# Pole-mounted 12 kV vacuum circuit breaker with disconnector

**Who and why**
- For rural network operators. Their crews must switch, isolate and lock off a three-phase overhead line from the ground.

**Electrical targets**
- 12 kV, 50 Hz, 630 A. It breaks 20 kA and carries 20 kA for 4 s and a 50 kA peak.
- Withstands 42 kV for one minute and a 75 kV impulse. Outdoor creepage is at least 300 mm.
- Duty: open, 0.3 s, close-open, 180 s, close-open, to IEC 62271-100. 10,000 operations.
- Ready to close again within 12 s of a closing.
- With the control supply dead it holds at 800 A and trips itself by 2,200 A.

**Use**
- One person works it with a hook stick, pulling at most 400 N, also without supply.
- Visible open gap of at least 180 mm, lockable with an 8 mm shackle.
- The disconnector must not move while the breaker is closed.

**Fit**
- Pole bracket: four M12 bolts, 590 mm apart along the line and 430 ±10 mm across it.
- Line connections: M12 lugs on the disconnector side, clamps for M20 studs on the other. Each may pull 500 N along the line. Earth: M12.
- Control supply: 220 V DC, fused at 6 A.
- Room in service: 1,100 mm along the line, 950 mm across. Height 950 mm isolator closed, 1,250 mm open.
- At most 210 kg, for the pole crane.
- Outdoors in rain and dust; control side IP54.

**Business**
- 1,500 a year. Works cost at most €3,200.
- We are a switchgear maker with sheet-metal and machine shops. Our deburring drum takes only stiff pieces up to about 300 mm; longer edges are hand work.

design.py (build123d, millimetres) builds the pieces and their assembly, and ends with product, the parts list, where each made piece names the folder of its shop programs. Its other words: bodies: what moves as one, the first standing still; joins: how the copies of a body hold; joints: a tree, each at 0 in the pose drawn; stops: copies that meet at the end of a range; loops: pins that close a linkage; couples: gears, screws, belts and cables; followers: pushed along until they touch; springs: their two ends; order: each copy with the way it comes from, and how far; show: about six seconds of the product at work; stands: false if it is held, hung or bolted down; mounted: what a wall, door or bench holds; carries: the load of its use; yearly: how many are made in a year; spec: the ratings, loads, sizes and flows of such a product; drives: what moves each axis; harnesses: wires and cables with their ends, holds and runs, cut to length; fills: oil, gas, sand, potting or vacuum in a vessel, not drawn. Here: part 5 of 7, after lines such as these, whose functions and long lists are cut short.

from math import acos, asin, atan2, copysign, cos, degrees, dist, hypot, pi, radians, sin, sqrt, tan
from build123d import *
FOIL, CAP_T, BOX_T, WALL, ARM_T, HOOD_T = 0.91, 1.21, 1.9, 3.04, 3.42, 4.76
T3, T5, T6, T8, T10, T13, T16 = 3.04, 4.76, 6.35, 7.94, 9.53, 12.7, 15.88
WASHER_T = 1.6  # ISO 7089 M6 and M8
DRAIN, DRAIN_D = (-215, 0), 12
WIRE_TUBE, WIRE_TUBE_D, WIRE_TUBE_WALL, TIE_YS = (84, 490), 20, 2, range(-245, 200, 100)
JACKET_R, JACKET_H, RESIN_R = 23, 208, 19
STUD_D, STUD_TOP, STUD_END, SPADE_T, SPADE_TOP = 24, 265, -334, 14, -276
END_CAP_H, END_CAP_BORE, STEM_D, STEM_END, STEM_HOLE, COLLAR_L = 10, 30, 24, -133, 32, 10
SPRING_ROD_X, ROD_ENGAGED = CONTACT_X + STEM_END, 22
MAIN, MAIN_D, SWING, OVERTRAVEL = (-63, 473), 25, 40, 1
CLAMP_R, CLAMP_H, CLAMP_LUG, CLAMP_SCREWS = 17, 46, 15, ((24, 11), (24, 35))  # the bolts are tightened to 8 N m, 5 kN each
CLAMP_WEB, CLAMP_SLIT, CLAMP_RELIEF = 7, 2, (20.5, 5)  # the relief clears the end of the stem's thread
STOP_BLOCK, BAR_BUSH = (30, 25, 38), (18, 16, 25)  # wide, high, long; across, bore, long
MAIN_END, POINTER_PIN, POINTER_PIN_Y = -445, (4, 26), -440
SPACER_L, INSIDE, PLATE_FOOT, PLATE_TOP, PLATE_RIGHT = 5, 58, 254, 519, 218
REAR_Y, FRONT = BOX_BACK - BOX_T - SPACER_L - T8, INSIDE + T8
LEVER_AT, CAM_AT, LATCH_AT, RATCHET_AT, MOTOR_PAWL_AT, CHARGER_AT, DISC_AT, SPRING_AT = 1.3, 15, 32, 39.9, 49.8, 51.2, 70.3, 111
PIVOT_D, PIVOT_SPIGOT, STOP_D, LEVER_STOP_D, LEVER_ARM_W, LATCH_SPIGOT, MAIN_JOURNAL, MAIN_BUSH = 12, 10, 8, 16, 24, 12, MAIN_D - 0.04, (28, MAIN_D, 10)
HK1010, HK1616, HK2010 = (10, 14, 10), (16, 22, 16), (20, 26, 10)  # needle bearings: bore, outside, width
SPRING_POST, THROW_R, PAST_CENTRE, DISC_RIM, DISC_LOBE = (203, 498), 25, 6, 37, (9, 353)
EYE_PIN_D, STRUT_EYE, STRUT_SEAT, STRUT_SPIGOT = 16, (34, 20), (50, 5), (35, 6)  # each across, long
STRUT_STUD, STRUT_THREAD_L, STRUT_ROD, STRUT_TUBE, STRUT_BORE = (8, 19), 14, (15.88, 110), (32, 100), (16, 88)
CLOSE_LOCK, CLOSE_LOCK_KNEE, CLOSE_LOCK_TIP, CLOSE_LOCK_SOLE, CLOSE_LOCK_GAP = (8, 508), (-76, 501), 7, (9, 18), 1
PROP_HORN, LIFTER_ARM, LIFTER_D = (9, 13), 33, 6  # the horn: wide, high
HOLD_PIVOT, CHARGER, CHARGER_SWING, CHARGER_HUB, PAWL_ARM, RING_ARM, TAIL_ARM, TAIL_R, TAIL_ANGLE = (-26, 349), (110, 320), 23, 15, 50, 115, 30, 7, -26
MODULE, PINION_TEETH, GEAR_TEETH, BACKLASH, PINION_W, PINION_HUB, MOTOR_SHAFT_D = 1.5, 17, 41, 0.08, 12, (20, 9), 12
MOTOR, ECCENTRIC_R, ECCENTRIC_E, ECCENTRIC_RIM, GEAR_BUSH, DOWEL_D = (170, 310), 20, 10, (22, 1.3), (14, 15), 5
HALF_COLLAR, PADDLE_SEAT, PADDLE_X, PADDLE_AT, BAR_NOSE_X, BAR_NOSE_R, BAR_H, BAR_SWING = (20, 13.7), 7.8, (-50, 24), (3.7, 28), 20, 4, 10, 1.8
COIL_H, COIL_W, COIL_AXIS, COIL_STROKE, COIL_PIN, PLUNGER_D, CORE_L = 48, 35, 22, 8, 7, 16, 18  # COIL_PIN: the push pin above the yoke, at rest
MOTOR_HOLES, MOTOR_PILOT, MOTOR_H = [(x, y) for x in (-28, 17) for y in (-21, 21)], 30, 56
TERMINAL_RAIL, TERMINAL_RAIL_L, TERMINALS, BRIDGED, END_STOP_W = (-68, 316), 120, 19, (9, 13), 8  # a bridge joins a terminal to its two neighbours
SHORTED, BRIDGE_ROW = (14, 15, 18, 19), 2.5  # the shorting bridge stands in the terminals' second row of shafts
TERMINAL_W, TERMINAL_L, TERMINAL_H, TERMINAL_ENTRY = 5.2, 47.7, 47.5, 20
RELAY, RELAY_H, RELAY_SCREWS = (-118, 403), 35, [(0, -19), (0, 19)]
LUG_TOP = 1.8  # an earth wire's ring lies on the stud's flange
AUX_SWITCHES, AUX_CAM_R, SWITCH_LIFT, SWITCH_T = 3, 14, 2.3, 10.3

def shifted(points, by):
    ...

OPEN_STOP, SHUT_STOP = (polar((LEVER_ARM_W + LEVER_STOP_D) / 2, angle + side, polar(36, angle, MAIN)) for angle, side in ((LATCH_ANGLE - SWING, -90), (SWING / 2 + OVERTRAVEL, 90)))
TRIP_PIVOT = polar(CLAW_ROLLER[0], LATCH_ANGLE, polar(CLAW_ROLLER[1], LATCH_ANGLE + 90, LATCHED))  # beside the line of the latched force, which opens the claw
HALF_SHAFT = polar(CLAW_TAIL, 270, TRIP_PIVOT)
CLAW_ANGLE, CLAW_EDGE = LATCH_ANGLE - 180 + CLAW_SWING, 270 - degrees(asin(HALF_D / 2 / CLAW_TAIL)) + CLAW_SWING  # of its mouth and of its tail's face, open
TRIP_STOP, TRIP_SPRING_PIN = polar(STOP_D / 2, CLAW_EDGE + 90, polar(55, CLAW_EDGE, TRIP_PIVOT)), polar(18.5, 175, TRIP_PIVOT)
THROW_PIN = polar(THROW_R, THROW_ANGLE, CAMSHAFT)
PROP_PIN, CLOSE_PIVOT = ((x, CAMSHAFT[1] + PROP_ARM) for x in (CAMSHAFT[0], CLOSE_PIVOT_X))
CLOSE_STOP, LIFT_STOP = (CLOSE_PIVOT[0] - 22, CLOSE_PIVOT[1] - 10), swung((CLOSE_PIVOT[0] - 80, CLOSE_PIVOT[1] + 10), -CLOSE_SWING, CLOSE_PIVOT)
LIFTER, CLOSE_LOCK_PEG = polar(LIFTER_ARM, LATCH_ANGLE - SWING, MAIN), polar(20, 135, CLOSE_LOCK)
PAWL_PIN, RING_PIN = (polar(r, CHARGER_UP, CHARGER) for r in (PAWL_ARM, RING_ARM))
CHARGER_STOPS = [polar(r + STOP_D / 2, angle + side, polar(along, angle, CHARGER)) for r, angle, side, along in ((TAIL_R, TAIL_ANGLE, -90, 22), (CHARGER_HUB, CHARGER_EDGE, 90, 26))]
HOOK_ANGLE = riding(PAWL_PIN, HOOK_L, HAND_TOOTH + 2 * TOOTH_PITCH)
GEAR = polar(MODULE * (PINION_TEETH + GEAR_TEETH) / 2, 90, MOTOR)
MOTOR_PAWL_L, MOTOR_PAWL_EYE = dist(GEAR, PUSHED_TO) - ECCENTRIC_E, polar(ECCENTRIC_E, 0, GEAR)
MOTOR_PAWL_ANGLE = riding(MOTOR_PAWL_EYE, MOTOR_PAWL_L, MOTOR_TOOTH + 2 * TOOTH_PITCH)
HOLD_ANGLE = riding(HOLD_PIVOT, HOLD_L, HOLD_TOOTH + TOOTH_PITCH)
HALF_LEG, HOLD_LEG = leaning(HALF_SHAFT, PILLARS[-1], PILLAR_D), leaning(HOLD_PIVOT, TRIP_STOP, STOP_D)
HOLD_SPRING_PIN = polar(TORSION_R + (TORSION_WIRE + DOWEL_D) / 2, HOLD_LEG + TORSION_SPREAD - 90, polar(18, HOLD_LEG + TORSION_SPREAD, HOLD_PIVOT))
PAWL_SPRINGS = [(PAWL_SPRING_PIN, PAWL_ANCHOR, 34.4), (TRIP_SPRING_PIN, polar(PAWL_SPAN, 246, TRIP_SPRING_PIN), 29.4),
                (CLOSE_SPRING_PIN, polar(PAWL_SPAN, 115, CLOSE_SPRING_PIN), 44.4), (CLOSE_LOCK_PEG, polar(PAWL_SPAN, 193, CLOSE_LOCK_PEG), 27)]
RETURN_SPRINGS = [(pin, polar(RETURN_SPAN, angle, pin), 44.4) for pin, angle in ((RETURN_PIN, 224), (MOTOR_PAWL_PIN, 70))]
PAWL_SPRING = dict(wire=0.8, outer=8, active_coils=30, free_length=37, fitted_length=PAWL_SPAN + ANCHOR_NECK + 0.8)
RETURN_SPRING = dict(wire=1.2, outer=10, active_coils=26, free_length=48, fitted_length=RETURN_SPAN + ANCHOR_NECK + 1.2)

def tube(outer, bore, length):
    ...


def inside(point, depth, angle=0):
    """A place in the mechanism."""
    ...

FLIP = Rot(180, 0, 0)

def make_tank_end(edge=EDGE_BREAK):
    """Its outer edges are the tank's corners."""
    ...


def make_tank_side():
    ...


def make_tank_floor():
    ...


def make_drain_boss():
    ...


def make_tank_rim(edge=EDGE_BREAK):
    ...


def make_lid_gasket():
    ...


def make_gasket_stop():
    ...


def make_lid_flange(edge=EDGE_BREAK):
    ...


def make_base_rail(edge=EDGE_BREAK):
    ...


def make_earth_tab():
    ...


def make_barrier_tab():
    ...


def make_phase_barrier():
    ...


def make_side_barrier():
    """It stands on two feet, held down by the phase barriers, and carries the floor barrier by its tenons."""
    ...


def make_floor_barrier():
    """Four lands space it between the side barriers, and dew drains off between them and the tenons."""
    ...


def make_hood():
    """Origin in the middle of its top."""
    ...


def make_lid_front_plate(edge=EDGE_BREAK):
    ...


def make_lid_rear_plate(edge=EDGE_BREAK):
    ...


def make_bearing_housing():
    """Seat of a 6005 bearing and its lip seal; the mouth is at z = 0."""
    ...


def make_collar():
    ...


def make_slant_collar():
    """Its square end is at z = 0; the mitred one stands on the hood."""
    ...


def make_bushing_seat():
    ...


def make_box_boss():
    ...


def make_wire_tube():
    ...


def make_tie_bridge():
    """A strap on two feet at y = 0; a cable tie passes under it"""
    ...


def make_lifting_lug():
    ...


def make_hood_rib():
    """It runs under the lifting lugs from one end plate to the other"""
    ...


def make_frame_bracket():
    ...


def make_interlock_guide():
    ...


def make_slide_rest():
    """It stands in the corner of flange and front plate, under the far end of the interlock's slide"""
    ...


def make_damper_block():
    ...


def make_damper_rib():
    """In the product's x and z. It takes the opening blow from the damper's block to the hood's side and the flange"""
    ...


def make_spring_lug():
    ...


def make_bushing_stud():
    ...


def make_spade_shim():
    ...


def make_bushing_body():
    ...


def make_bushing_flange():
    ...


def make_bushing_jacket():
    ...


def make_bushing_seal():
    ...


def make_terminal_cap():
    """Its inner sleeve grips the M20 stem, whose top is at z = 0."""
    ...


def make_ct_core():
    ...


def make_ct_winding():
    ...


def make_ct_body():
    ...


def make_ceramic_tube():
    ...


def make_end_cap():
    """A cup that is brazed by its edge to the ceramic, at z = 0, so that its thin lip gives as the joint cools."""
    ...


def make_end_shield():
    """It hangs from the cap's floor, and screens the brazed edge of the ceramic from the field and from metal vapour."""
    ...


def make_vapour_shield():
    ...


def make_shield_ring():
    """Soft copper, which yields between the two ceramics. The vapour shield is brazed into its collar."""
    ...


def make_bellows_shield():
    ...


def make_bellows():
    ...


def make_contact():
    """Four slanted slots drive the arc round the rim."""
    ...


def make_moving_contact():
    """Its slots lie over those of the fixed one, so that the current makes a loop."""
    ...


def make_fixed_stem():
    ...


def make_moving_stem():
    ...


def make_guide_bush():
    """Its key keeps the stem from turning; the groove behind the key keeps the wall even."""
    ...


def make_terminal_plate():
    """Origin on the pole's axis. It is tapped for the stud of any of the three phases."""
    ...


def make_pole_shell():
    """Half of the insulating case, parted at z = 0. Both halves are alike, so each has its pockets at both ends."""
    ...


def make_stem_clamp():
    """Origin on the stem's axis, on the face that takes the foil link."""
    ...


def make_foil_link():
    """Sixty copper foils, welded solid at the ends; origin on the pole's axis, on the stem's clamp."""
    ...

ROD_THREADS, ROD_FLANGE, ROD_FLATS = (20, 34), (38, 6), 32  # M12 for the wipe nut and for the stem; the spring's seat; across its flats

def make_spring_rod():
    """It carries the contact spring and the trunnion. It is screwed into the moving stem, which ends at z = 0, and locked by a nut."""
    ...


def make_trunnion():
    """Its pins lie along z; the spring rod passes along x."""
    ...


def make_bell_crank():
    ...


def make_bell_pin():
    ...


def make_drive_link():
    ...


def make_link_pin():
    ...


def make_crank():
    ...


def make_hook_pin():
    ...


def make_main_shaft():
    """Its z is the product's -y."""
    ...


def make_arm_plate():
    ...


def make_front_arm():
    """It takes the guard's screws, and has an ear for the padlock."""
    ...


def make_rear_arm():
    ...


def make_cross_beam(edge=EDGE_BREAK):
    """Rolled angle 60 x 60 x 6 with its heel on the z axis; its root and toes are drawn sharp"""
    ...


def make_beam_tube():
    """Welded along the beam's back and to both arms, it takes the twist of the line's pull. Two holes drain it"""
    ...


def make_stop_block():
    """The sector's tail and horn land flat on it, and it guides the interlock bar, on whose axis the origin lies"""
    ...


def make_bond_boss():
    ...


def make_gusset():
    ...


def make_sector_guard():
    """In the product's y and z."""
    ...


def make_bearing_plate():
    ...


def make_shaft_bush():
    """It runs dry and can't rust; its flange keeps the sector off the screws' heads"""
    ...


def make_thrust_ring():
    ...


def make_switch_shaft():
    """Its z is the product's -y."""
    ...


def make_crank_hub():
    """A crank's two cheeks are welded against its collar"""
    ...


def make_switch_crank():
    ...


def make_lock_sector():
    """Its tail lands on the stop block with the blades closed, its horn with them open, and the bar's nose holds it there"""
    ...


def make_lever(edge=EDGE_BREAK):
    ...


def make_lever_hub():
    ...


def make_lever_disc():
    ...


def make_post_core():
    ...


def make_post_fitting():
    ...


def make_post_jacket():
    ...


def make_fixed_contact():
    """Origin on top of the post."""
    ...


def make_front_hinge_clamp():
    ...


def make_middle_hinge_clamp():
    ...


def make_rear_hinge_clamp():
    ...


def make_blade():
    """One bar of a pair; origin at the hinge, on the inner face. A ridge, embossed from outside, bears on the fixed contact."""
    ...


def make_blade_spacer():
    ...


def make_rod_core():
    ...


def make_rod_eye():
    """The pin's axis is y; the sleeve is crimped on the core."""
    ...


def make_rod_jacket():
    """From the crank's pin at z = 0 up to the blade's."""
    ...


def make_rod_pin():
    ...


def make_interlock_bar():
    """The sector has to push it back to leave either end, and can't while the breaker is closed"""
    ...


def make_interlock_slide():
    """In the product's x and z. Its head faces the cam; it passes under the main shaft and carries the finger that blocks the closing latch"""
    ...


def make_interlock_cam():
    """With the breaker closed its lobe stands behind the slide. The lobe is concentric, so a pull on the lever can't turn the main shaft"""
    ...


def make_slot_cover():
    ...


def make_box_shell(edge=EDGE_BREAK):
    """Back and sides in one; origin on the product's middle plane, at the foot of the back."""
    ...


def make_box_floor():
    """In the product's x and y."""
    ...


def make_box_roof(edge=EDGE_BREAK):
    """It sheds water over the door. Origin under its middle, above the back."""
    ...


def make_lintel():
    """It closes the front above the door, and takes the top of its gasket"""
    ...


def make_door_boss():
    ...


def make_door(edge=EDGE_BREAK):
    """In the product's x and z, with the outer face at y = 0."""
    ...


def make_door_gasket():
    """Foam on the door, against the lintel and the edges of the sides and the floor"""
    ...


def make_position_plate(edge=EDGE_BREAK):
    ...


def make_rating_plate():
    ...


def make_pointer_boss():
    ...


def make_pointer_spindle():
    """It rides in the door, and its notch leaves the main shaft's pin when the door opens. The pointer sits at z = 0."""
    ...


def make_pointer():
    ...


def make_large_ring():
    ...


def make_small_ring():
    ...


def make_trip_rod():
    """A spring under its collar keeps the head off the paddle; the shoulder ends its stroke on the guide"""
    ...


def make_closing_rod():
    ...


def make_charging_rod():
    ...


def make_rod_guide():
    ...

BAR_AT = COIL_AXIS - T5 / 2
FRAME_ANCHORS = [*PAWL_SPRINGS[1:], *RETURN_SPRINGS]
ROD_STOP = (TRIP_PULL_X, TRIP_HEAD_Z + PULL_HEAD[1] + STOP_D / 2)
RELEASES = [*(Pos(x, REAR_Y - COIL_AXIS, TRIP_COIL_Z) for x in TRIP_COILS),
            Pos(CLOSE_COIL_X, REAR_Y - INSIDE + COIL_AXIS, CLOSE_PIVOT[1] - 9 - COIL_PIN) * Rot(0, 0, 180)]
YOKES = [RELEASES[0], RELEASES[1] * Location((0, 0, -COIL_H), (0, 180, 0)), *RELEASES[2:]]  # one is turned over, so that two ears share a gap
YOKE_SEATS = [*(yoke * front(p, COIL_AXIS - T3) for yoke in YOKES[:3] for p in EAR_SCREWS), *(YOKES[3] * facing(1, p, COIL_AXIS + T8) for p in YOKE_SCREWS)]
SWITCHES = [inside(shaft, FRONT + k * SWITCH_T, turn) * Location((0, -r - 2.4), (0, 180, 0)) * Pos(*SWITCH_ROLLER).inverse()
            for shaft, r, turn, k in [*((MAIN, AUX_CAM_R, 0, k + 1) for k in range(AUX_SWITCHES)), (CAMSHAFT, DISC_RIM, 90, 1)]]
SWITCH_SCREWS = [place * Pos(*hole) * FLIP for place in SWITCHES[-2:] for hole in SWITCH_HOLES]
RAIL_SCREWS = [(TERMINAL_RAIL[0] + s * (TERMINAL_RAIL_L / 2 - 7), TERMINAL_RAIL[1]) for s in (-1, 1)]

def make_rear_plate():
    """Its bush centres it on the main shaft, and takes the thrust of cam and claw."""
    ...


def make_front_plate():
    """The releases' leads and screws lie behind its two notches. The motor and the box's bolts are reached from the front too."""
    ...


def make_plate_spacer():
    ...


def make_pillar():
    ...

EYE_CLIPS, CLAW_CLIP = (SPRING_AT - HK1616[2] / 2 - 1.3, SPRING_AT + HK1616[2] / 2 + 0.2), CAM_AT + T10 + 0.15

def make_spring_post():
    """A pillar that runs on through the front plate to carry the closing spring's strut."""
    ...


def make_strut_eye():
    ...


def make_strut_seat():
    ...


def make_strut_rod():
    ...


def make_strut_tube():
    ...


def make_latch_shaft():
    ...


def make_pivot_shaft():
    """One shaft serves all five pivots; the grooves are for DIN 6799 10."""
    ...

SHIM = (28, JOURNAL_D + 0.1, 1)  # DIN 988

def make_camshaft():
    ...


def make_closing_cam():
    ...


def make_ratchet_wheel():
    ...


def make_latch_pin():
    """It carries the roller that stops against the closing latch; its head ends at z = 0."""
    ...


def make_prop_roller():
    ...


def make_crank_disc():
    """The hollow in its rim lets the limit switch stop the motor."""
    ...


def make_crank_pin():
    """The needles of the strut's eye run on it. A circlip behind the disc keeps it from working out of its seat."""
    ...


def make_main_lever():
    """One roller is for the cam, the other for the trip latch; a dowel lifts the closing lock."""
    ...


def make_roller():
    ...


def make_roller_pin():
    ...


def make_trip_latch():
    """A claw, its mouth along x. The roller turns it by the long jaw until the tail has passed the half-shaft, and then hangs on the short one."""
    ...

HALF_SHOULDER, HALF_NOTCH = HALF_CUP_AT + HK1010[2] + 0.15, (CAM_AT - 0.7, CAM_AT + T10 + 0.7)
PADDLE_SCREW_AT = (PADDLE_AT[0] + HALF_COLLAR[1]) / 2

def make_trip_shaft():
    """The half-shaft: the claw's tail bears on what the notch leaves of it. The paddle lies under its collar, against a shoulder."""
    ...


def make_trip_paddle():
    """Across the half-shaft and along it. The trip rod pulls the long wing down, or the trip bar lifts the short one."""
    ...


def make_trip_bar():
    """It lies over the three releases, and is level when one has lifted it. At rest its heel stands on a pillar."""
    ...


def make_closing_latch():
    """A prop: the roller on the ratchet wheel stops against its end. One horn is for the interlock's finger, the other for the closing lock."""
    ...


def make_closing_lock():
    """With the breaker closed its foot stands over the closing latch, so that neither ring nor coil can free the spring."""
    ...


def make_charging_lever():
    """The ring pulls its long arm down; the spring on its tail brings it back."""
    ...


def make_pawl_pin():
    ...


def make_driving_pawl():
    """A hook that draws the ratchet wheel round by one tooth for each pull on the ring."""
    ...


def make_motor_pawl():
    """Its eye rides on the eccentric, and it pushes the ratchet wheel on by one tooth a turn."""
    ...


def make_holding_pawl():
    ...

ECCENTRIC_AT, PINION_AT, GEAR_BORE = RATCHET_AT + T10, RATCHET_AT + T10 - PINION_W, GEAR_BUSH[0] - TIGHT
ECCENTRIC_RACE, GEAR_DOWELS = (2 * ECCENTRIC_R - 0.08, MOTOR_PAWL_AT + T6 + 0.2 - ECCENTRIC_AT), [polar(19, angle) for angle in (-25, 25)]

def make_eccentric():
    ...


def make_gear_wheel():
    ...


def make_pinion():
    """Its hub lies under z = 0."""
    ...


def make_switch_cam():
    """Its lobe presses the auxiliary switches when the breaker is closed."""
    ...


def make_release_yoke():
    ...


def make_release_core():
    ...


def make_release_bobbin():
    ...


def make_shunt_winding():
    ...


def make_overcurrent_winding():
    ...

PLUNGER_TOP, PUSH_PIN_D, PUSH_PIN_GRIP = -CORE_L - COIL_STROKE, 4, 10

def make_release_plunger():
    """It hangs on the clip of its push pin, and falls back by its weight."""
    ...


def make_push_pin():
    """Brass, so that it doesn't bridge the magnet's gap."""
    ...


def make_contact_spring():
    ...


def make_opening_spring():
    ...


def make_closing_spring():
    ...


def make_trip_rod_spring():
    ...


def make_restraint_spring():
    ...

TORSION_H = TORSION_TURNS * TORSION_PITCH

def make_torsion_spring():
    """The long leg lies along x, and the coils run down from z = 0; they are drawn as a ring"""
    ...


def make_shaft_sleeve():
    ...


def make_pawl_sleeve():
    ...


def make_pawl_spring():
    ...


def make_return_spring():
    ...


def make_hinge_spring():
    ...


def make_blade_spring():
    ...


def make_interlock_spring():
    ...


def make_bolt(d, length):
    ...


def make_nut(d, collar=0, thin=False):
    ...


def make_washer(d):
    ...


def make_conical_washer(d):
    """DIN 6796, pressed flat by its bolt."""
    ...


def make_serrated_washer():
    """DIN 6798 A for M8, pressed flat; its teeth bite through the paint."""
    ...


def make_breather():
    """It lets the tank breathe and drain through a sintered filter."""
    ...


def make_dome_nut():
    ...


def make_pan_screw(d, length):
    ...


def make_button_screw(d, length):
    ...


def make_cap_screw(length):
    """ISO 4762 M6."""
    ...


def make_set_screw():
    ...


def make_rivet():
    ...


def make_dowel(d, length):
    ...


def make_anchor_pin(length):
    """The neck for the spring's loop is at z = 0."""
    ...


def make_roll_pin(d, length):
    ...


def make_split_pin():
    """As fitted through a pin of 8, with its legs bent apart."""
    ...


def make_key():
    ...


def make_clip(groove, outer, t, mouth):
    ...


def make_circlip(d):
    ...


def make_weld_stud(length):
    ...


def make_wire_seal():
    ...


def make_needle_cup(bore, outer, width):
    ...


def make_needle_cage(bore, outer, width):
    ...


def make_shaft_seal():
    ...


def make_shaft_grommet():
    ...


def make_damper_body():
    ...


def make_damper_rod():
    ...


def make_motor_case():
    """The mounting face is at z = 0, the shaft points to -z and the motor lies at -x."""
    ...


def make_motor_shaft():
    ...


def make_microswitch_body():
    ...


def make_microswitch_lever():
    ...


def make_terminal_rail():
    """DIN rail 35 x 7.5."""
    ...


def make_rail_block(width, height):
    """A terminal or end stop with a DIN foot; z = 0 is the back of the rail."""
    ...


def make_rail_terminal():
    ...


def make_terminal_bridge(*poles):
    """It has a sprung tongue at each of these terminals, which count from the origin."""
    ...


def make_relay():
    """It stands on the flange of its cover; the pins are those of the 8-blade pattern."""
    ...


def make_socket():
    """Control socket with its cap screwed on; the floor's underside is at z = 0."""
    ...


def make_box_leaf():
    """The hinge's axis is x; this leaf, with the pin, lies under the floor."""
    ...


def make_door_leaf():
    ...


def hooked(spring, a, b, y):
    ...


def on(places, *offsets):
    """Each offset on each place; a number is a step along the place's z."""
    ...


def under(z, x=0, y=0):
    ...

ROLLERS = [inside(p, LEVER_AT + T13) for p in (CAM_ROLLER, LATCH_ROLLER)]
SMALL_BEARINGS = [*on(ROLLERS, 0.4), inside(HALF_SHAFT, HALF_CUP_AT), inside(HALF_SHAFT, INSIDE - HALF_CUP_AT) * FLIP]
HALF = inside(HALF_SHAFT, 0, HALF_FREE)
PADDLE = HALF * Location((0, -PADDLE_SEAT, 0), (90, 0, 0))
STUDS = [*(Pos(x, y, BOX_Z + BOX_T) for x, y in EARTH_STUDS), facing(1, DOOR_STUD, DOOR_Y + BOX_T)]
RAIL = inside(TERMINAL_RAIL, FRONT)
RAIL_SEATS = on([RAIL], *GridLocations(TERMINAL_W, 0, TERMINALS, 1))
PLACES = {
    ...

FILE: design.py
    "Strut cup": [inside(THROW_PIN, SPRING_AT - HK1616[2] / 2)],
    "Strut cage": [inside(THROW_PIN, SPRING_AT - HK1616[2] / 2)],
    "Strut bush": [inside(SPRING_POST, SPRING_AT - HK1616[2] / 2)],
    "Pin circlip": [inside(p, depth + 0.05) for p, depth in ((TRIP_PIVOT, CLAW_CLIP), *((SPRING_POST, clip) for clip in EYE_CLIPS), (THROW_PIN, EYE_CLIPS[1]), (THROW_PIN, DISC_AT - 1.1))],
    "Main lever": [inside(MAIN, LEVER_AT)],
    "Lever circlip": [inside(MAIN, LEVER_AT + T13 + 0.05)],
    "Lever stop": [inside(p, -T8) for p in (OPEN_STOP, SHUT_STOP)],
    "Roller": on(ROLLERS, 0.4),
    "Needle cup": SMALL_BEARINGS,
    "Needle cage": SMALL_BEARINGS,
    "Roller pin": ROLLERS,
    "Trip latch": [inside(TRIP_PIVOT, CAM_AT, CLAW_ANGLE)],
    "Latch shaft": [inside(TRIP_PIVOT, 0)],
    "Trip shaft": [HALF],
    "Trip paddle": [PADDLE],
    "Paddle screw": [PADDLE * Pos(0, PADDLE_SCREW_AT, BOX_T)],
    "Paddle nut": [PADDLE * under(-2 * PADDLE_SEAT, 0, PADDLE_SCREW_AT)],
    "Trip bar": [inside(CHARGER, BAR_AT)],
    "Closing latch": [inside(CLOSE_PIVOT, LATCH_AT)],
    "Closing lock": [inside(CLOSE_LOCK, LATCH_AT)],
    "Lock dowel": [inside(LIFTER, LEVER_AT + 0.5)],
    "Latch stop": [inside(p, -T8) for p in (TRIP_STOP, CLOSE_STOP, LIFT_STOP)],
    "Rod stop": [inside(ROD_STOP, -T8)],
    "Charger stop": [inside(p, FRONT - 0.1) * FLIP for p in CHARGER_STOPS],
    "Charging lever": [inside(CHARGER, CHARGER_AT)],
    "Pawl pin": [inside(PAWL_PIN, 0)],
    "Pawl washer": [inside(PAWL_PIN, CHARGER_AT - WASHER_T)],
    "Driving pawl": [inside(PAWL_PIN, RATCHET_AT, HOOK_ANGLE)],
    "Motor pawl": [inside(MOTOR_PAWL_EYE, MOTOR_PAWL_AT, MOTOR_PAWL_ANGLE)],
    "Holding pawl": [inside(HOLD_PIVOT, RATCHET_AT, HOLD_ANGLE)],
    "Pawl dowel": [inside(HOLD_SPRING_PIN, RATCHET_AT + T10) * FLIP],
    "Spring peg": [inside(pin, depth) * Rot(turn, 0, 0) for (pin, _, depth), turn in zip([*PAWL_SPRINGS, *RETURN_SPRINGS], (180, 0, 0, 180, 180, 180))],
    "Lever anchor": [inside(*PAWL_SPRINGS[0][1:]) * FLIP],
    "Short anchor": [inside(anchor, depth) for _, anchor, depth in FRAME_ANCHORS if depth < LATCH_AT],
    "Long anchor": [inside(anchor, depth) for _, anchor, depth in FRAME_ANCHORS if depth > LATCH_AT],
    "Pawl spring": [hooked(PAWL_SPRING, pin, anchor, REAR_Y - depth) for pin, anchor, depth in PAWL_SPRINGS],
    "Return spring": [hooked(RETURN_SPRING, pin, anchor, REAR_Y - depth) for pin, anchor, depth in RETURN_SPRINGS],
    "Torsion spring": [inside(HALF_SHAFT, HALF_NOTCH[1] + 1.2 + TORSION_H, HALF_LEG), inside(HOLD_PIVOT, RATCHET_AT - 2.3, HOLD_LEG)],
    "Shaft sleeve": [inside(HALF_SHAFT, INSIDE - HALF_SHOULDER - 0.1) * FLIP],
    "Pawl sleeve": [inside(HOLD_PIVOT, 0.2)],
    "Motor case": [inside(MOTOR, FRONT)],
    "Motor shaft": [inside(MOTOR, FRONT)],
    "Motor washer": [inside(p, FRONT + MOTOR_H) for p in shifted(MOTOR_HOLES, MOTOR)],
    "Motor screw": [inside(p, FRONT + MOTOR_H + WASHER_T) for p in shifted(MOTOR_HOLES, MOTOR)],
    "Pinion": [inside(MOTOR, PINION_AT)],
    "Pinion pin": [inside(MOTOR, PINION_AT - PINION_HUB[1] / 2) * Rot(0, 90, 0)],
    "Gear wheel": [inside(GEAR, RATCHET_AT)],
    "Eccentric": [inside(GEAR, ECCENTRIC_AT)],
    "Gear dowel": [inside(p, RATCHET_AT + 1) for p in shifted(GEAR_DOWELS, GEAR)],
    "Gear bush": [inside(GEAR, RATCHET_AT + 2)],
    "Release yoke": YOKES,
    "Release core": RELEASES,
    "Release bobbin": on(RELEASES, 0.1 + T3 - COIL_H),
    "Shunt winding": on(RELEASES[::3], 1.6 + T3 - COIL_H),
    "Overcurrent winding": on(RELEASES[1:3], 1.6 + T3 - COIL_H),
    "Release plunger": RELEASES,
    "Push pin": RELEASES,
    "Plunger clip": on(RELEASES, 2.02),
    "Restraint spring": on(RELEASES[1:3], PLUNGER_TOP),
    "Yoke screw": YOKE_SEATS,
    "Switch cam": [inside(MAIN, FRONT + 1)],
    "Set screw": [Pos(MAIN[0], REAR_Y - FRONT - SWITCH_T, MAIN[1] + AUX_CAM_R)],
    "Microswitch body": SWITCHES,
    "Microswitch lever": SWITCHES,
    "Auxiliary screw": SWITCH_SCREWS[:2],
    "Limit screw": SWITCH_SCREWS[2:],
    "Terminal rail": [RAIL],
    "Rail screw": [inside(p, FRONT + 1) for p in RAIL_SCREWS],
    "Rail terminal": RAIL_SEATS,
    "End stop": on([RAIL], *GridLocations(TERMINALS * TERMINAL_W + END_STOP_W, 0, 2, 1)),
    "Terminal bridge": [RAIL_SEATS[k - 1] * Pos(0, BRIDGE_ROW, TERMINAL_H) for k in BRIDGED],
    "Shorting bridge": [RAIL_SEATS[SHORTED[0] - 1] * Pos(0, -BRIDGE_ROW, TERMINAL_H)],
    "Relay": [inside(RELAY, FRONT)],
    "Relay screw": [inside(p, FRONT + 2) for p in shifted(RELAY_SCREWS, RELAY)],
    "Wire seal": [inside(WIRE_TUBE, 4)],
    "Earth stud": STUDS,
    "Earth washer": on(STUDS, LUG_TOP),
    "Earth nut": on(STUDS, LUG_TOP + WASHER_T),
}


def copies(piece, shape):
    return [place * shape for place in PLACES[piece]]


if __name__ == "__main__":
    assembly = Compound(children=[
        *copies("Tank floor", make_tank_floor()),  # Tank floor
        *copies("Drain boss", make_drain_boss()),  # Drain boss
        *copies("Breather", make_breather()),  # Breather
        *copies("Tank end", make_tank_end()),  # Tank end
        *copies("Tank side", make_tank_side()),  # Tank side
        *copies("Tank rim", make_tank_rim()),  # Tank rim
        *copies("Base rail", make_base_rail()),  # Base rail
        *copies("Earth tab", make_earth_tab()),  # Earth tab
        *copies("Earth bolt", make_bolt(12, 16)),  # Earth bolt
        *copies("Barrier tab", make_barrier_tab()),  # Barrier tab
        *copies("Phase barrier", make_phase_barrier()),  # Phase barrier
        *copies("Side barrier", make_side_barrier()),  # Side barrier
        *copies("Floor barrier", make_floor_barrier()),  # Floor barrier
        *copies("Barrier washer", make_washer(6)),  # Barrier washer
        *copies("Barrier bolt", make_bolt(6, 12)),  # Barrier bolt
        *copies("Lid gasket", make_lid_gasket()),  # Lid gasket
        *copies("Gasket stop", make_gasket_stop()),  # Gasket stop
        *copies("Rim bolt", make_bolt(8, 25)),  # Rim bolt
        *copies("Rim washer", make_washer(8)),  # Rim washer
        *copies("Rim nut", make_nut(8)),  # Rim nut
        *copies("Lid flange", make_lid_flange()),  # Lid flange
        *copies("Hood", make_hood()),  # Hood
        *copies("Lid front plate", make_lid_front_plate()),  # Lid front plate
        *copies("Lid rear plate", make_lid_rear_plate()),  # Lid rear plate
        *copies("Bearing housing", make_bearing_housing()),  # Bearing housing
        *copies("Collar", make_collar()),  # Collar
        *copies("Slant collar", make_slant_collar()),  # Slant collar
        *copies("Bushing seat", make_bushing_seat()),  # Bushing seat
        *copies("Box boss", make_box_boss()),  # Box boss
        *copies("Wire tube", make_wire_tube()),  # Wire tube
        *copies("Tie bridge", make_tie_bridge()),  # Tie bridge
        *copies("Lifting lug", make_lifting_lug()),  # Lifting lug
        *copies("Frame bracket", make_frame_bracket()),  # Frame bracket
        *copies("Interlock guide", make_interlock_guide()),  # Interlock guide
        *copies("Slide rest", make_slide_rest()),  # Slide rest
        *copies("Damper block", make_damper_block()),  # Damper block
        *copies("Damper rib", make_damper_rib()),  # Damper rib
        *copies("Hood rib", make_hood_rib()),  # Hood rib
        *copies("Spring lug", make_spring_lug()),  # Spring lug
        *copies("CT stud", make_weld_stud(70)),  # CT stud
        *copies("Bushing stud", make_bushing_stud()),  # Bushing stud
        *copies("Bushing body", make_bushing_body()),  # Bushing body
        *copies("Bushing flange", make_bushing_flange()),  # Bushing flange
        *copies("Bushing jacket", make_bushing_jacket()),  # Bushing jacket
        *copies("Bushing seal", make_bushing_seal()),  # Bushing seal
        *copies("Bushing washer", make_washer(8)),  # Bushing washer
        *copies("Bushing bolt", make_bolt(8, 30)),  # Bushing bolt
        *copies("Red cap", make_terminal_cap()),  # Red cap
        *copies("Green cap", make_terminal_cap()),  # Green cap
        *copies("Yellow cap", make_terminal_cap()),  # Yellow cap
        *copies("CT core", make_ct_core()),  # CT core
        *copies("CT winding", make_ct_winding()),  # CT winding
        *copies("CT body", make_ct_body()),  # CT body
        *copies("CT washer", make_washer(6)),  # CT washer
        *copies("CT nut", make_nut(6)),  # CT nut
        *copies("Ceramic tube", make_ceramic_tube()),  # Ceramic tube
        *copies("End cap", make_end_cap()),  # End cap
        *copies("End shield", make_end_shield()),  # End shield
        *copies("Vapour shield", make_vapour_shield()),  # Vapour shield
        *copies("Shield ring", make_shield_ring()),  # Shield ring
        *copies("Bellows shield", make_bellows_shield()),  # Bellows shield
        *copies("Bellows", make_bellows()),  # Bellows
        *copies("Contact", make_contact()),  # Contact
        *copies("Moving contact", make_moving_contact()),  # Moving contact
        *copies("Fixed stem", make_fixed_stem()),  # Fixed stem
        *copies("Getter", tube(36, 25, 1)),  # Getter
        *copies("Moving stem", make_moving_stem()),  # Moving stem
        *copies("Guide bush", make_guide_bush()),  # Guide bush
        *copies("Terminal plate", make_terminal_plate()),  # Terminal plate
        *copies("Terminal washer", make_conical_washer(12)),  # Terminal washer
        *copies("Terminal bolt", make_bolt(12, 50)),  # Terminal bolt
        *copies("Link bolt", make_bolt(12, 35)),  # Link bolt
        *copies("Terminal nut", make_nut(12)),  # Terminal nut
        *copies("Spade shim", make_spade_shim()),  # Spade shim
        *copies("Spade washer", make_conical_washer(8)),  # Spade washer
        *copies("Spade bolt", make_bolt(8, 30)),  # Spade bolt
        *copies("Stem clamp", make_stem_clamp()),  # Stem clamp
        *copies("Pinch washer", make_conical_washer(8)),  # Pinch washer
        *copies("Pinch bolt", make_bolt(8, 35)),  # Pinch bolt
        *copies("Foil link", make_foil_link()),  # Foil link
        *copies("Foil washer", make_conical_washer(8)),  # Foil washer
        *copies("Foil bolt", make_bolt(8, 25)),  # Foil bolt
        *copies("Spring rod", make_spring_rod()),  # Spring rod
        *copies("Stem washer", make_conical_washer(12)),  # Stem washer
        *copies("Stem nut", make_nut(12, thin=True)),  # Stem nut
        *copies("Contact spring", make_contact_spring()),  # Contact spring
        *copies("Trunnion", make_trunnion()),  # Trunnion
        *copies("Wipe nut", make_nut(12, 3.6)),  # Wipe nut
        *copies("Bell crank", make_bell_crank()),  # Bell crank
        *copies("Bell pin", make_bell_pin()),  # Bell pin
        *copies("Pole shell", make_pole_shell()),  # Pole shell
        *copies("Shell washer", make_washer(6)),  # Shell washer
        *copies("Shell bolt", make_bolt(6, 20)),  # Shell bolt
        *copies("Drive link", make_drive_link()),  # Drive link
        *copies("Link pin", make_link_pin()),  # Link pin
        *copies("Link clip", make_clip(8, 16, 1, 6.4)),  # Link clip
        *copies("Main shaft", make_main_shaft()),  # Main shaft
        *copies("Crank", make_crank()),  # Crank
        *copies("Hub pin", make_roll_pin(8, 40)),  # Hub pin
        *copies("Bearing outer ring", tube(47, 32.4, 12)),  # Bearing outer ring
        *copies("Bearing inner ring", tube(32, MAIN_D, 12)),  # Bearing inner ring
        *copies("Main circlip", make_circlip(25)),  # Main circlip
        *copies("Shaft seal", make_shaft_seal()),  # Shaft seal
        *copies("Hook pin", make_hook_pin()),  # Hook pin
        *copies("Opening spring", make_opening_spring()),  # Opening spring

        *copies("Damper body", make_damper_body()),  # Damper body
        *copies("Damper rod", make_damper_rod()),  # Damper rod
        *copies("Damper nut", make_nut(20)),  # Damper nut
        *copies("Cross beam", make_cross_beam()),  # Cross beam
        *copies("Beam tube", make_beam_tube()),  # Beam tube
        *copies("Front arm", make_front_arm()),  # Front arm
        *copies("Rear arm", make_rear_arm()),  # Rear arm
        *copies("Arm plate", make_arm_plate()),  # Arm plate
        *copies("Gusset", make_gusset()),  # Gusset
        *copies("Stop block", make_stop_block()),  # Stop block
        *copies("Bar bush", tube(*BAR_BUSH)),  # Bar bush
        *copies("Bond boss", make_bond_boss()),  # Bond boss
        *copies("Bond washer", make_washer(10)),  # Bond washer
        *copies("Bond nut", make_nut(10, 3)),  # Bond nut
        *copies("Bond bolt", make_bolt(10, 16)),  # Bond bolt
        *copies("Sector guard", make_sector_guard()),  # Sector guard
        *copies("Guard screw", make_pan_screw(4, 8)),  # Guard screw
        *copies("Frame bolt", make_bolt(8, 25)),  # Frame bolt
        *copies("Serrated washer", make_serrated_washer()),  # Serrated washer
        *copies("Frame nut", make_nut(8)),  # Frame nut
        *copies("Bearing plate", make_bearing_plate()),  # Bearing plate
        *copies("Shaft bush", make_shaft_bush()),  # Shaft bush
        *copies("Bearing screw", make_button_screw(6, 16)),  # Bearing screw
        *copies("Bearing nut", make_nut(6)),  # Bearing nut
        *copies("Thrust ring", make_thrust_ring()),  # Thrust ring
        *copies("Switch shaft", make_switch_shaft()),  # Switch shaft
        *copies("Crank hub", make_crank_hub()),  # Crank hub
        *copies("Switch crank", make_switch_crank()),  # Switch crank
        *copies("Lock sector", make_lock_sector()),  # Lock sector
        *copies("Key", make_key()),  # Key
        *copies("Lever", make_lever()),  # Lever
        *copies("Lever hub", make_lever_hub()),  # Lever hub
        *copies("Red disc", make_lever_disc()),  # Red disc
        *copies("Green disc", make_lever_disc()),  # Green disc
        *copies("Post core", make_post_core()),  # Post core
        *copies("Post fitting", make_post_fitting()),  # Post fitting
        *copies("Post jacket", make_post_jacket()),  # Post jacket
        *copies("Post washer", make_washer(8)),  # Post washer
        *copies("Post bolt", make_bolt(8, 20)),  # Post bolt
        *copies("Fixed contact", make_fixed_contact()),  # Fixed contact
        *copies("Pad bolt", make_bolt(8, 20)),  # Pad bolt
        *copies("Front hinge clamp", make_front_hinge_clamp()),  # Front hinge clamp
        *copies("Middle hinge clamp", make_middle_hinge_clamp()),  # Middle hinge clamp
        *copies("Rear hinge clamp", make_rear_hinge_clamp()),  # Rear hinge clamp
        *copies("Clamp washer", make_conical_washer(8)),  # Clamp washer
        *copies("Clamp bolt", make_bolt(8, 45)),  # Clamp bolt
        *copies("Clamp nut", make_nut(8)),  # Clamp nut
        *copies("Blade", make_blade()),  # Blade
        *copies("Blade spacer", make_blade_spacer()),  # Blade spacer
        *copies("Hinge spring", make_hinge_spring()),  # Hinge spring
        *copies("Blade spring", make_blade_spring()),  # Blade spring
        *copies("Blade washer", make_washer(10)),  # Blade washer
        *copies("Hinge bolt", make_bolt(10, 65)),  # Hinge bolt
        *copies("Hinge nut", make_nut(10, 3)),  # Hinge nut
        *copies("Blade bolt", make_bolt(10, 60)),  # Blade bolt
        *copies("Blade nut", make_nut(10, 3)),  # Blade nut
        *copies("Rod core", make_rod_core()),  # Rod core
        *copies("Rod eye", make_rod_eye()),  # Rod eye
        *copies("Rod jacket", make_rod_jacket()),  # Rod jacket
        *copies("Rod pin", make_rod_pin()),  # Rod pin
        *copies("Rod washer", make_washer(8)),  # Rod washer
        *copies("Split pin", make_split_pin()),  # Split pin
        *copies("Interlock bar", make_interlock_bar()),  # Interlock bar
        *copies("Interlock spring", make_interlock_spring()),  # Interlock spring
        *copies("Interlock nut", make_nut(10)),  # Interlock nut
        *copies("Interlock slide", make_interlock_slide()),  # Interlock slide
        *copies("Interlock finger", make_dowel(8, 80)),  # Interlock finger
        *copies("Slot cover", make_slot_cover()),  # Slot cover
        *copies("Interlock cam", make_interlock_cam()),  # Interlock cam
        *copies("Box shell", make_box_shell()),  # Box shell
        *copies("Box floor", make_box_floor()),  # Box floor
        *copies("Box roof", make_box_roof()),  # Box roof
        *copies("Lintel", make_lintel()),  # Lintel
        *copies("Door boss", make_door_boss()),  # Door boss
        *copies("Door screw", make_cap_screw(10)),  # Door screw
        *copies("Shaft grommet", make_shaft_grommet()),  # Shaft grommet
        *copies("Door", make_door()),  # Door
        *copies("Door gasket", make_door_gasket()),  # Door gasket
        *copies("Box leaf", make_box_leaf()),  # Box leaf
        *copies("Door leaf", make_door_leaf()),  # Door leaf
        *copies("Leaf screw", make_pan_screw(3, 6)),  # Leaf screw
        *copies("Position plate", make_position_plate()),  # Position plate
        *copies("Rating plate", make_rating_plate()),  # Rating plate
        *copies("Rivet", make_rivet()),  # Rivet
        *copies("Pointer boss", make_pointer_boss()),  # Pointer boss
        *copies("Pointer pin", make_roll_pin(*POINTER_PIN)),  # Pointer pin
        *copies("Pointer spindle", make_pointer_spindle()),  # Pointer spindle
        *copies("Pointer", make_pointer()),  # Pointer
        *copies("Dome nut", make_dome_nut()),  # Dome nut
        *copies("Socket", make_socket()),  # Socket
        *copies("Socket nut", make_nut(28)),  # Socket nut
        *copies("Rod guide", make_rod_guide()),  # Rod guide
        *copies("Guide nut", make_nut(14)),  # Guide nut
        *copies("Trip rod", make_trip_rod()),  # Trip rod
        *copies("Trip rod spring", make_trip_rod_spring()),  # Trip rod spring
        *copies("Closing rod", make_closing_rod()),  # Closing rod
        *copies("Charging rod", make_charging_rod()),  # Charging rod
        *copies("Small ring", make_small_ring()),  # Small ring
        *copies("Large ring", make_large_ring()),  # Large ring
        *copies("Plate spacer", make_plate_spacer()),  # Plate spacer
        *copies("Box bolt", make_bolt(8, 35)),  # Box bolt
        *copies("Rear plate", make_rear_plate()),  # Rear plate
        *copies("Main bush", tube(*MAIN_BUSH)),  # Main bush
        *copies("Front plate", make_front_plate()),  # Front plate
        *copies("Pillar", make_pillar()),  # Pillar
        *copies("Pillar screw", make_button_screw(8, 20)),  # Pillar screw
        *copies("Spring post", make_spring_post()),  # Spring post
        *copies("Pivot shaft", make_pivot_shaft()),  # Pivot shaft
        *copies("Pivot clip", make_clip(10, 20, 1.2, 8)),  # Pivot clip
        *copies("Camshaft cup", make_needle_cup(*HK2010)),  # Camshaft cup
        *copies("Camshaft cage", make_needle_cage(*HK2010)),  # Camshaft cage
        *copies("Camshaft shim", tube(*SHIM)),  # Camshaft shim
        *copies("Camshaft", make_camshaft()),  # Camshaft
        *copies("Closing cam", make_closing_cam()),  # Closing cam
        *copies("Ratchet wheel", make_ratchet_wheel()),  # Ratchet wheel
        *copies("Latch pin", make_latch_pin()),  # Latch pin
        *copies("Prop roller", make_prop_roller()),  # Prop roller
        *copies("Crank disc", make_crank_disc()),  # Crank disc
        *copies("Disc pin", make_roll_pin(6, 50)),  # Disc pin
        *copies("Crank pin", make_crank_pin()),  # Crank pin
        *copies("Closing spring", make_closing_spring()),  # Closing spring
        *copies("Strut eye", make_strut_eye()),  # Strut eye
        *copies("Strut seat", make_strut_seat()),  # Strut seat
        *copies("Strut rod", make_strut_rod()),  # Strut rod
        *copies("Strut tube", make_strut_tube()),  # Strut tube
        *copies("Strut cup", make_needle_cup(*HK1616)),  # Strut cup
        *copies("Strut cage", make_needle_cage(*HK1616)),  # Strut cage
        *copies("Strut bush", tube(HK1616[1], EYE_PIN_D, HK1616[2])),  # Strut bush
        *copies("Pin circlip", make_circlip(16)),  # Pin circlip
        *copies("Main lever", make_main_lever()),  # Main lever
        *copies("Lever circlip", make_circlip(20)),  # Lever circlip
        *copies("Lever stop", make_dowel(16, 22)),  # Lever stop
        *copies("Roller", make_roller()),  # Roller
        *copies("Needle cup", make_needle_cup(*HK1010)),  # Needle cup
        *copies("Needle cage", make_needle_cage(*HK1010)),  # Needle cage
        *copies("Roller pin", make_roller_pin()),  # Roller pin
        *copies("Trip latch", make_trip_latch()),  # Trip latch
        *copies("Latch shaft", make_latch_shaft()),  # Latch shaft
        *copies("Trip shaft", make_trip_shaft()),  # Trip shaft
        *copies("Trip paddle", make_trip_paddle()),  # Trip paddle
        *copies("Paddle screw", make_pan_screw(4, 25)),  # Paddle screw
        *copies("Paddle nut", make_nut(4, 1.8)),  # Paddle nut
        *copies("Trip bar", make_trip_bar()),  # Trip bar
        *copies("Closing latch", make_closing_latch()),  # Closing latch
        *copies("Closing lock", make_closing_lock()),  # Closing lock
        *copies("Lock dowel", make_dowel(LIFTER_D, 40)),  # Lock dowel
        *copies("Latch stop", make_dowel(8, 50)),  # Latch stop
        *copies("Rod stop", make_dowel(8, 20)),  # Rod stop
        *copies("Charger stop", make_dowel(8, 16)),  # Charger stop
        *copies("Charging lever", make_charging_lever()),  # Charging lever
        *copies("Pawl pin", make_pawl_pin()),  # Pawl pin
        *copies("Pawl washer", make_washer(8)),  # Pawl washer
        *copies("Driving pawl", make_driving_pawl()),  # Driving pawl
        *copies("Motor pawl", make_motor_pawl()),  # Motor pawl
        *copies("Holding pawl", make_holding_pawl()),  # Holding pawl
        *copies("Pawl dowel", make_dowel(5, 20)),  # Pawl dowel
        *copies("Spring peg", make_anchor_pin(16)),  # Spring peg
        *copies("Lever anchor", make_anchor_pin(25)),  # Lever anchor
        *copies("Short anchor", make_anchor_pin(40)),  # Short anchor
        *copies("Long anchor", make_anchor_pin(55)),  # Long anchor
        *copies("Pawl spring", make_pawl_spring()),  # Pawl spring
        *copies("Return spring", make_return_spring()),  # Return spring
        *copies("Torsion spring", make_torsion_spring()),  # Torsion spring
        *copies("Shaft sleeve", make_shaft_sleeve()),  # Shaft sleeve
        *copies("Pawl sleeve", make_pawl_sleeve()),  # Pawl sleeve
        *copies("Motor case", make_motor_case()),  # Motor case
        *copies("Motor shaft", make_motor_shaft()),  # Motor shaft
        *copies("Motor washer", make_washer(6)),  # Motor washer
        *copies("Motor screw", make_cap_screw(65)),  # Motor screw
        *copies("Pinion", make_pinion()),  # Pinion
        *copies("Pinion pin", make_roll_pin(4, 20)),  # Pinion pin
        *copies("Gear wheel", make_gear_wheel()),  # Gear wheel
        *copies("Eccentric", make_eccentric()),  # Eccentric
        *copies("Gear dowel", make_dowel(5, 16)),  # Gear dowel
        *copies("Gear bush", tube(GEAR_BUSH[0], PIVOT_D, GEAR_BUSH[1])),  # Gear bush
        *copies("Release yoke", make_release_yoke()),  # Release yoke
        *copies("Release core", make_release_core()),  # Release core
        *copies("Release bobbin", make_release_bobbin()),  # Release bobbin
        *copies("Shunt winding", make_shunt_winding()),  # Shunt winding
        *copies("Overcurrent winding", make_overcurrent_winding()),  # Overcurrent winding
        *copies("Release plunger", make_release_plunger()),  # Release plunger
        *copies("Push pin", make_push_pin()),  # Push pin
        *copies("Plunger clip", make_clip(3.2, 7, 0.6, 2.6)),  # Plunger clip
        *copies("Restraint spring", make_restraint_spring()),  # Restraint spring
        *copies("Yoke screw", make_pan_screw(4, 12)),  # Yoke screw
        *copies("Switch cam", make_switch_cam()),  # Switch cam
        *copies("Set screw", make_set_screw()),  # Set screw
        *copies("Microswitch body", make_microswitch_body()),  # Microswitch body
        *copies("Microswitch lever", make_microswitch_lever()),  # Microswitch lever
        *copies("Auxiliary screw", make_pan_screw(3, 40)),  # Auxiliary screw
        *copies("Limit screw", make_pan_screw(3, 16)),  # Limit screw
        *copies("Terminal rail", make_terminal_rail()),  # Terminal rail
        *copies("Rail screw", make_pan_screw(4, 8)),  # Rail screw
        *copies("Rail terminal", make_rail_terminal()),  # Rail terminal
        *copies("End stop", make_rail_block(END_STOP_W, 36)),  # End stop
        *copies("Terminal bridge", make_terminal_bridge(-1, 0, 1)),  # Terminal bridge
        *copies("Shorting bridge", make_terminal_bridge(*(k - SHORTED[0] for k in SHORTED))),  # Shorting bridge
        *copies("Relay", make_relay()),  # Relay
        *copies("Relay screw", make_pan_screw(3, 8)),  # Relay screw
        *copies("Wire seal", make_wire_seal()),  # Wire seal
        *copies("Earth stud", make_weld_stud(10)),  # Earth stud
        *copies("Earth washer", make_washer(6)),  # Earth washer
        *copies("Earth nut", make_nut(6)),  # Earth nut
    ])


# The product

STEEL, CASE_STEEL, ALLOY_STEEL, TURNING_STEEL = "mild steel S235", "case-hardening steel 16MnCr5", "alloy steel 42CrMo4", "free-cutting steel 11SMnPb30"
STAINLESS, COPPER, ALUMINIUM = "stainless steel 304", "copper ETP", "aluminium 5052-H32"
TANK_PAINT, FRAME_PAINT, SHED_RED, BARRIER_RED = "#7d716b paint", "#aeb09e paint", "#6e2828 rubber", "#9c3226 plastic"
DAMPER_TYPE = "industrial shock absorber M20 x 1.5, stroke 12.5, 41 N m"
MOTOR_TYPE = "worm gear motor 220 V DC 140 W, 200 rpm, 3.5 N m, shaft 12 mm"
NEEDLE_TYPE = "needle roller bearing HK "
SWITCH_TYPE = "lever microswitch V3 with magnetic blow-out, roller lever 25 mm, 5 A 250 V DC"
LEFT, RIGHT, FORE, AFT, BELOW, ABOVE = [-1, 0, 0], [1, 0, 0], [0, -1, 0], [0, 1, 0], [0, 0, -1], [0, 0, 1]
THREE, CLAMPS = (1, 2, 3), ["Front hinge clamp-1", "Middle hinge clamp-1", "Rear hinge clamp-1"]
COILS = ["trip coil", "overcurrent release A", "overcurrent release C", "closing coil"]
WINDINGS = ["Shunt winding-1", "Overcurrent winding-1", "Overcurrent winding-2", "Shunt winding-2"]
COIL_FORCES = [(58, 90), (11.5, 31), (11.5, 51), (58, 74)]  # N with the gap open, and where the pin meets its load; the overcurrent releases at 15 A
LINE_PULL = 500  # N on each terminal, IEC 62271-100
PULL_NAMES, PULL_RODS = ["trip pull", "closing pull", "charging pull"], ["Trip rod-1", "Closing rod-1", "Charging rod-1"]
SWITCH_NAMES = ["closing switch", "trip switch", "signal switch", "limit switch"]


def made(material, finish, **more):
    return {"material": material, "finish": finish, **more}


def bought(name, material=None, finish=None, **more):
    return {"bought": name, **(made(material, finish) if material else {}), **more}


def thread(male, d, pitch, start, end, at=(0, 0)):
    return {"male": male, "d": d, "pitch": pitch, "from": [*at, start], "to": [*at, end]}


CLAMP_THREAD = thread(False, 20, 2.5, CLAMP_RELIEF[1], CLAMP_H)
STRUT_THREAD = thread(True, 8, 1.25, -STRUT_STUD[1], STRUT_THREAD_L - STRUT_STUD[1])
EYE_THREAD = {**thread(False, 8, 1.25, 0, 0), "from": [0, -STRUT_EYE[1], T16 / 2], "to": [0, -HK1616[1] / 2, T16 / 2]}


def spot(place, z=0):
    return list((place * Pos(0, 0, z)).position)


def way(place, sign=1):
    return list(place.z_axis.direction * sign)


def move(side, travel):
    return [round(v * travel, 3) + 0 for v in side]


def every(*pieces):
    return [f"{piece}-{k + 1}" for piece in pieces for k in range(len(PLACES[piece]))]


def share(k, of, *pieces):
    """The copies that belong to the k-th of so many like units."""
    return [copy for piece in pieces for n in [len(PLACES[piece]) // of] for copy in every(piece)[(k - 1) * n:k * n]]


def joined(how, first, second):
    """Joins the copies of two pieces, unit by unit."""
    a, b = every(first), every(second)
    n = max(len(a), len(b))
    return [[a[k * len(a) // n], b[k * len(b) // n], how] for k in range(n)]


PIECES = {
    "Tank floor": made(STEEL, TANK_PAINT),
    "Drain boss": made(STEEL, TANK_PAINT),
    "Breather": bought("breather drain plug M12 x 1.5, IP66", "brass", "nickel", threads=[thread(True, DRAIN_D, 1.5, 0, -9)]),
    "Tank end": made(STEEL, TANK_PAINT),
    "Tank side": made(STEEL, TANK_PAINT),
    "Tank rim": made(STEEL, TANK_PAINT),
    "Base rail": made(STAINLESS, "stainless steel"),
    "Earth tab": made(STEEL, "#c8921e paint"),
    "Earth bolt": bought("ISO4017 M12x16"),
    "Barrier tab": made(STEEL, TANK_PAINT),
    "Phase barrier": made("GPO-3 laminate", BARRIER_RED),
    "Side barrier": made("GPO-3 laminate", BARRIER_RED),
    "Floor barrier": made("GPO-3 laminate", BARRIER_RED),
    "Barrier washer": bought("ISO7089 M6"),
    "Barrier bolt": bought("ISO4017 M6x12"),
    "Lid gasket": made("rubber EPDM", "black rubber"),
    "Gasket stop": made(STEEL, "zinc steel"),
    "Rim bolt": bought("ISO4017 M8x25"),
    "Rim washer": bought("ISO7089 M8"),
    "Rim nut": bought("ISO4032 M8"),
    "Lid flange": made(STEEL, TANK_PAINT),
    "Hood": made(STAINLESS, TANK_PAINT),
    "Lid front plate": made(STEEL, TANK_PAINT),
    "Lid rear plate": made(STEEL, TANK_PAINT),
    "Bearing housing": made(STEEL, TANK_PAINT),
    "Collar": made(STAINLESS, TANK_PAINT),
    "Slant collar": made(STAINLESS, TANK_PAINT),
    "Bushing seat": made(STAINLESS, TANK_PAINT),
    "Box boss": made(STEEL, TANK_PAINT),
    "Wire tube": made(STEEL, TANK_PAINT),
    "Tie bridge": made(STEEL, TANK_PAINT),
    "Lifting lug": made(STEEL, TANK_PAINT),
    "Frame bracket": made(STEEL, TANK_PAINT),
    "Interlock guide": made(STEEL, TANK_PAINT),
    "Slide rest": made(STEEL, TANK_PAINT),
    "Damper block": made(STEEL, TANK_PAINT, threads=[thread(False, 20, 1.5, 0, T10)]),
    "Damper rib": made(STEEL, TANK_PAINT),
    "Hood rib": made(STEEL, TANK_PAINT),
    "Spring lug": made(STEEL, TANK_PAINT),
    "CT stud": bought("weld stud M6 x 70, ISO 13918", STAINLESS, "stainless steel", threads=[thread(True, 6, 1, 2, 70)]),
    "Bushing stud": made("copper CuAg0.1", "copper", threads=[thread(True, 20, 2.5, JACKET_H, STUD_TOP)]),
    "Bushing body": made("cast epoxy", "#5a2420 plastic"),
    "Bushing flange": made("aluminium A380", "aluminium"),
    "Bushing jacket": made("silicone HTV", SHED_RED),
    "Bushing seal": made("rubber EPDM", "black rubber"),
    "Bushing washer": bought("ISO7089 M8"),
    "Bushing bolt": bought("ISO4017 M8x30"),
    "Red cap": made("silicone HTV", "#ee4f55 rubber", folder="terminal_cap"),
    "Green cap": made("silicone HTV", "#478a7c rubber", folder="terminal_cap"),
    "Yellow cap": made("silicone HTV", "#e39a48 rubber", folder="terminal_cap"),
    "CT core": made("grain-oriented electrical steel", "green paint"),
    "CT winding": made("copper winding", "copper"),
    "CT body": made("cast epoxy", "#5a2420 plastic"),
    "CT washer": bought("ISO7089 M6"),
    "CT nut": bought("ISO4032 M6"),
    "Ceramic tube": made("ceramic Al2O3", "white ceramic"),
    "End cap": made(STAINLESS, "stainless steel"),
    "End shield": made(STAINLESS, "stainless steel"),
    "Vapour shield": made(STAINLESS, "stainless steel"),
    "Shield ring": made("copper OFHC", "copper"),
    "Bellows shield": made(STAINLESS, "stainless steel"),
    "Bellows": made("stainless steel 316L", "stainless steel"),
    "Contact": made("copper-chromium contact", "copper"),
    "Moving contact": made("copper-chromium contact", "copper"),
    "Fixed stem": made("copper OFHC", "copper"),
    "Getter": bought("getter ring 36 x 25, zirconium alloy on a stainless carrier", STAINLESS, "dark grey steel"),
    "Moving stem": made("copper OFHC", "copper", threads=[thread(False, 12, 1.75, STEM_END, STEM_END + STEM_HOLE - 3)]),
    "Guide bush": made("PA6", "black plastic"),
    "Terminal plate": made(COPPER, "silver"),
    "Terminal washer": bought("conical spring washer DIN 6796 M12", "spring steel", "zinc steel"),
    "Terminal bolt": bought("ISO4017 M12x50"),
    "Link bolt": bought("ISO4017 M12x35"),
    "Terminal nut": bought("ISO4032 M12"),
    "Spade shim": made(COPPER, "silver"),
    "Spade washer": bought("conical spring washer DIN 6796 M8", "spring steel", "zinc steel"),
    "Spade bolt": bought("ISO4017 M8x30"),
    "Stem clamp": made(COPPER, "silver"),
    "Pinch washer": bought("conical spring washer DIN 6796 M8", "spring steel", "zinc steel"),
    "Pinch bolt": bought("ISO4017 M8x35"),
    "Foil link": bought("laminated copper connector 67 x 6, foils 0.1, press-welded ends", COPPER, "tin", grams=820),
    "Foil washer": bought("conical spring washer DIN 6796 M8", "spring steel", "zinc steel"),
    "Foil bolt": bought("ISO4017 M8x25"),
    "Spring rod": made("steel C45", "zinc steel", threads=[thread(True, 12, 1.75, ROD_ENGAGED - ROD_THREADS[1], ROD_ENGAGED)]),
    "Stem washer": bought("conical spring washer DIN 6796 M12", "spring steel", "zinc steel"),
    "Stem nut": bought("ISO4035 M12"),
    "Contact spring": made("spring steel", "blackened steel"),
    "Trunnion": made("steel C45", "zinc steel"),
    "Wipe nut": bought("ISO7040 M12"),
    "Bell crank": made("cast steel", "zinc steel"),
    "Bell pin": made(ALLOY_STEEL, "blackened steel"),
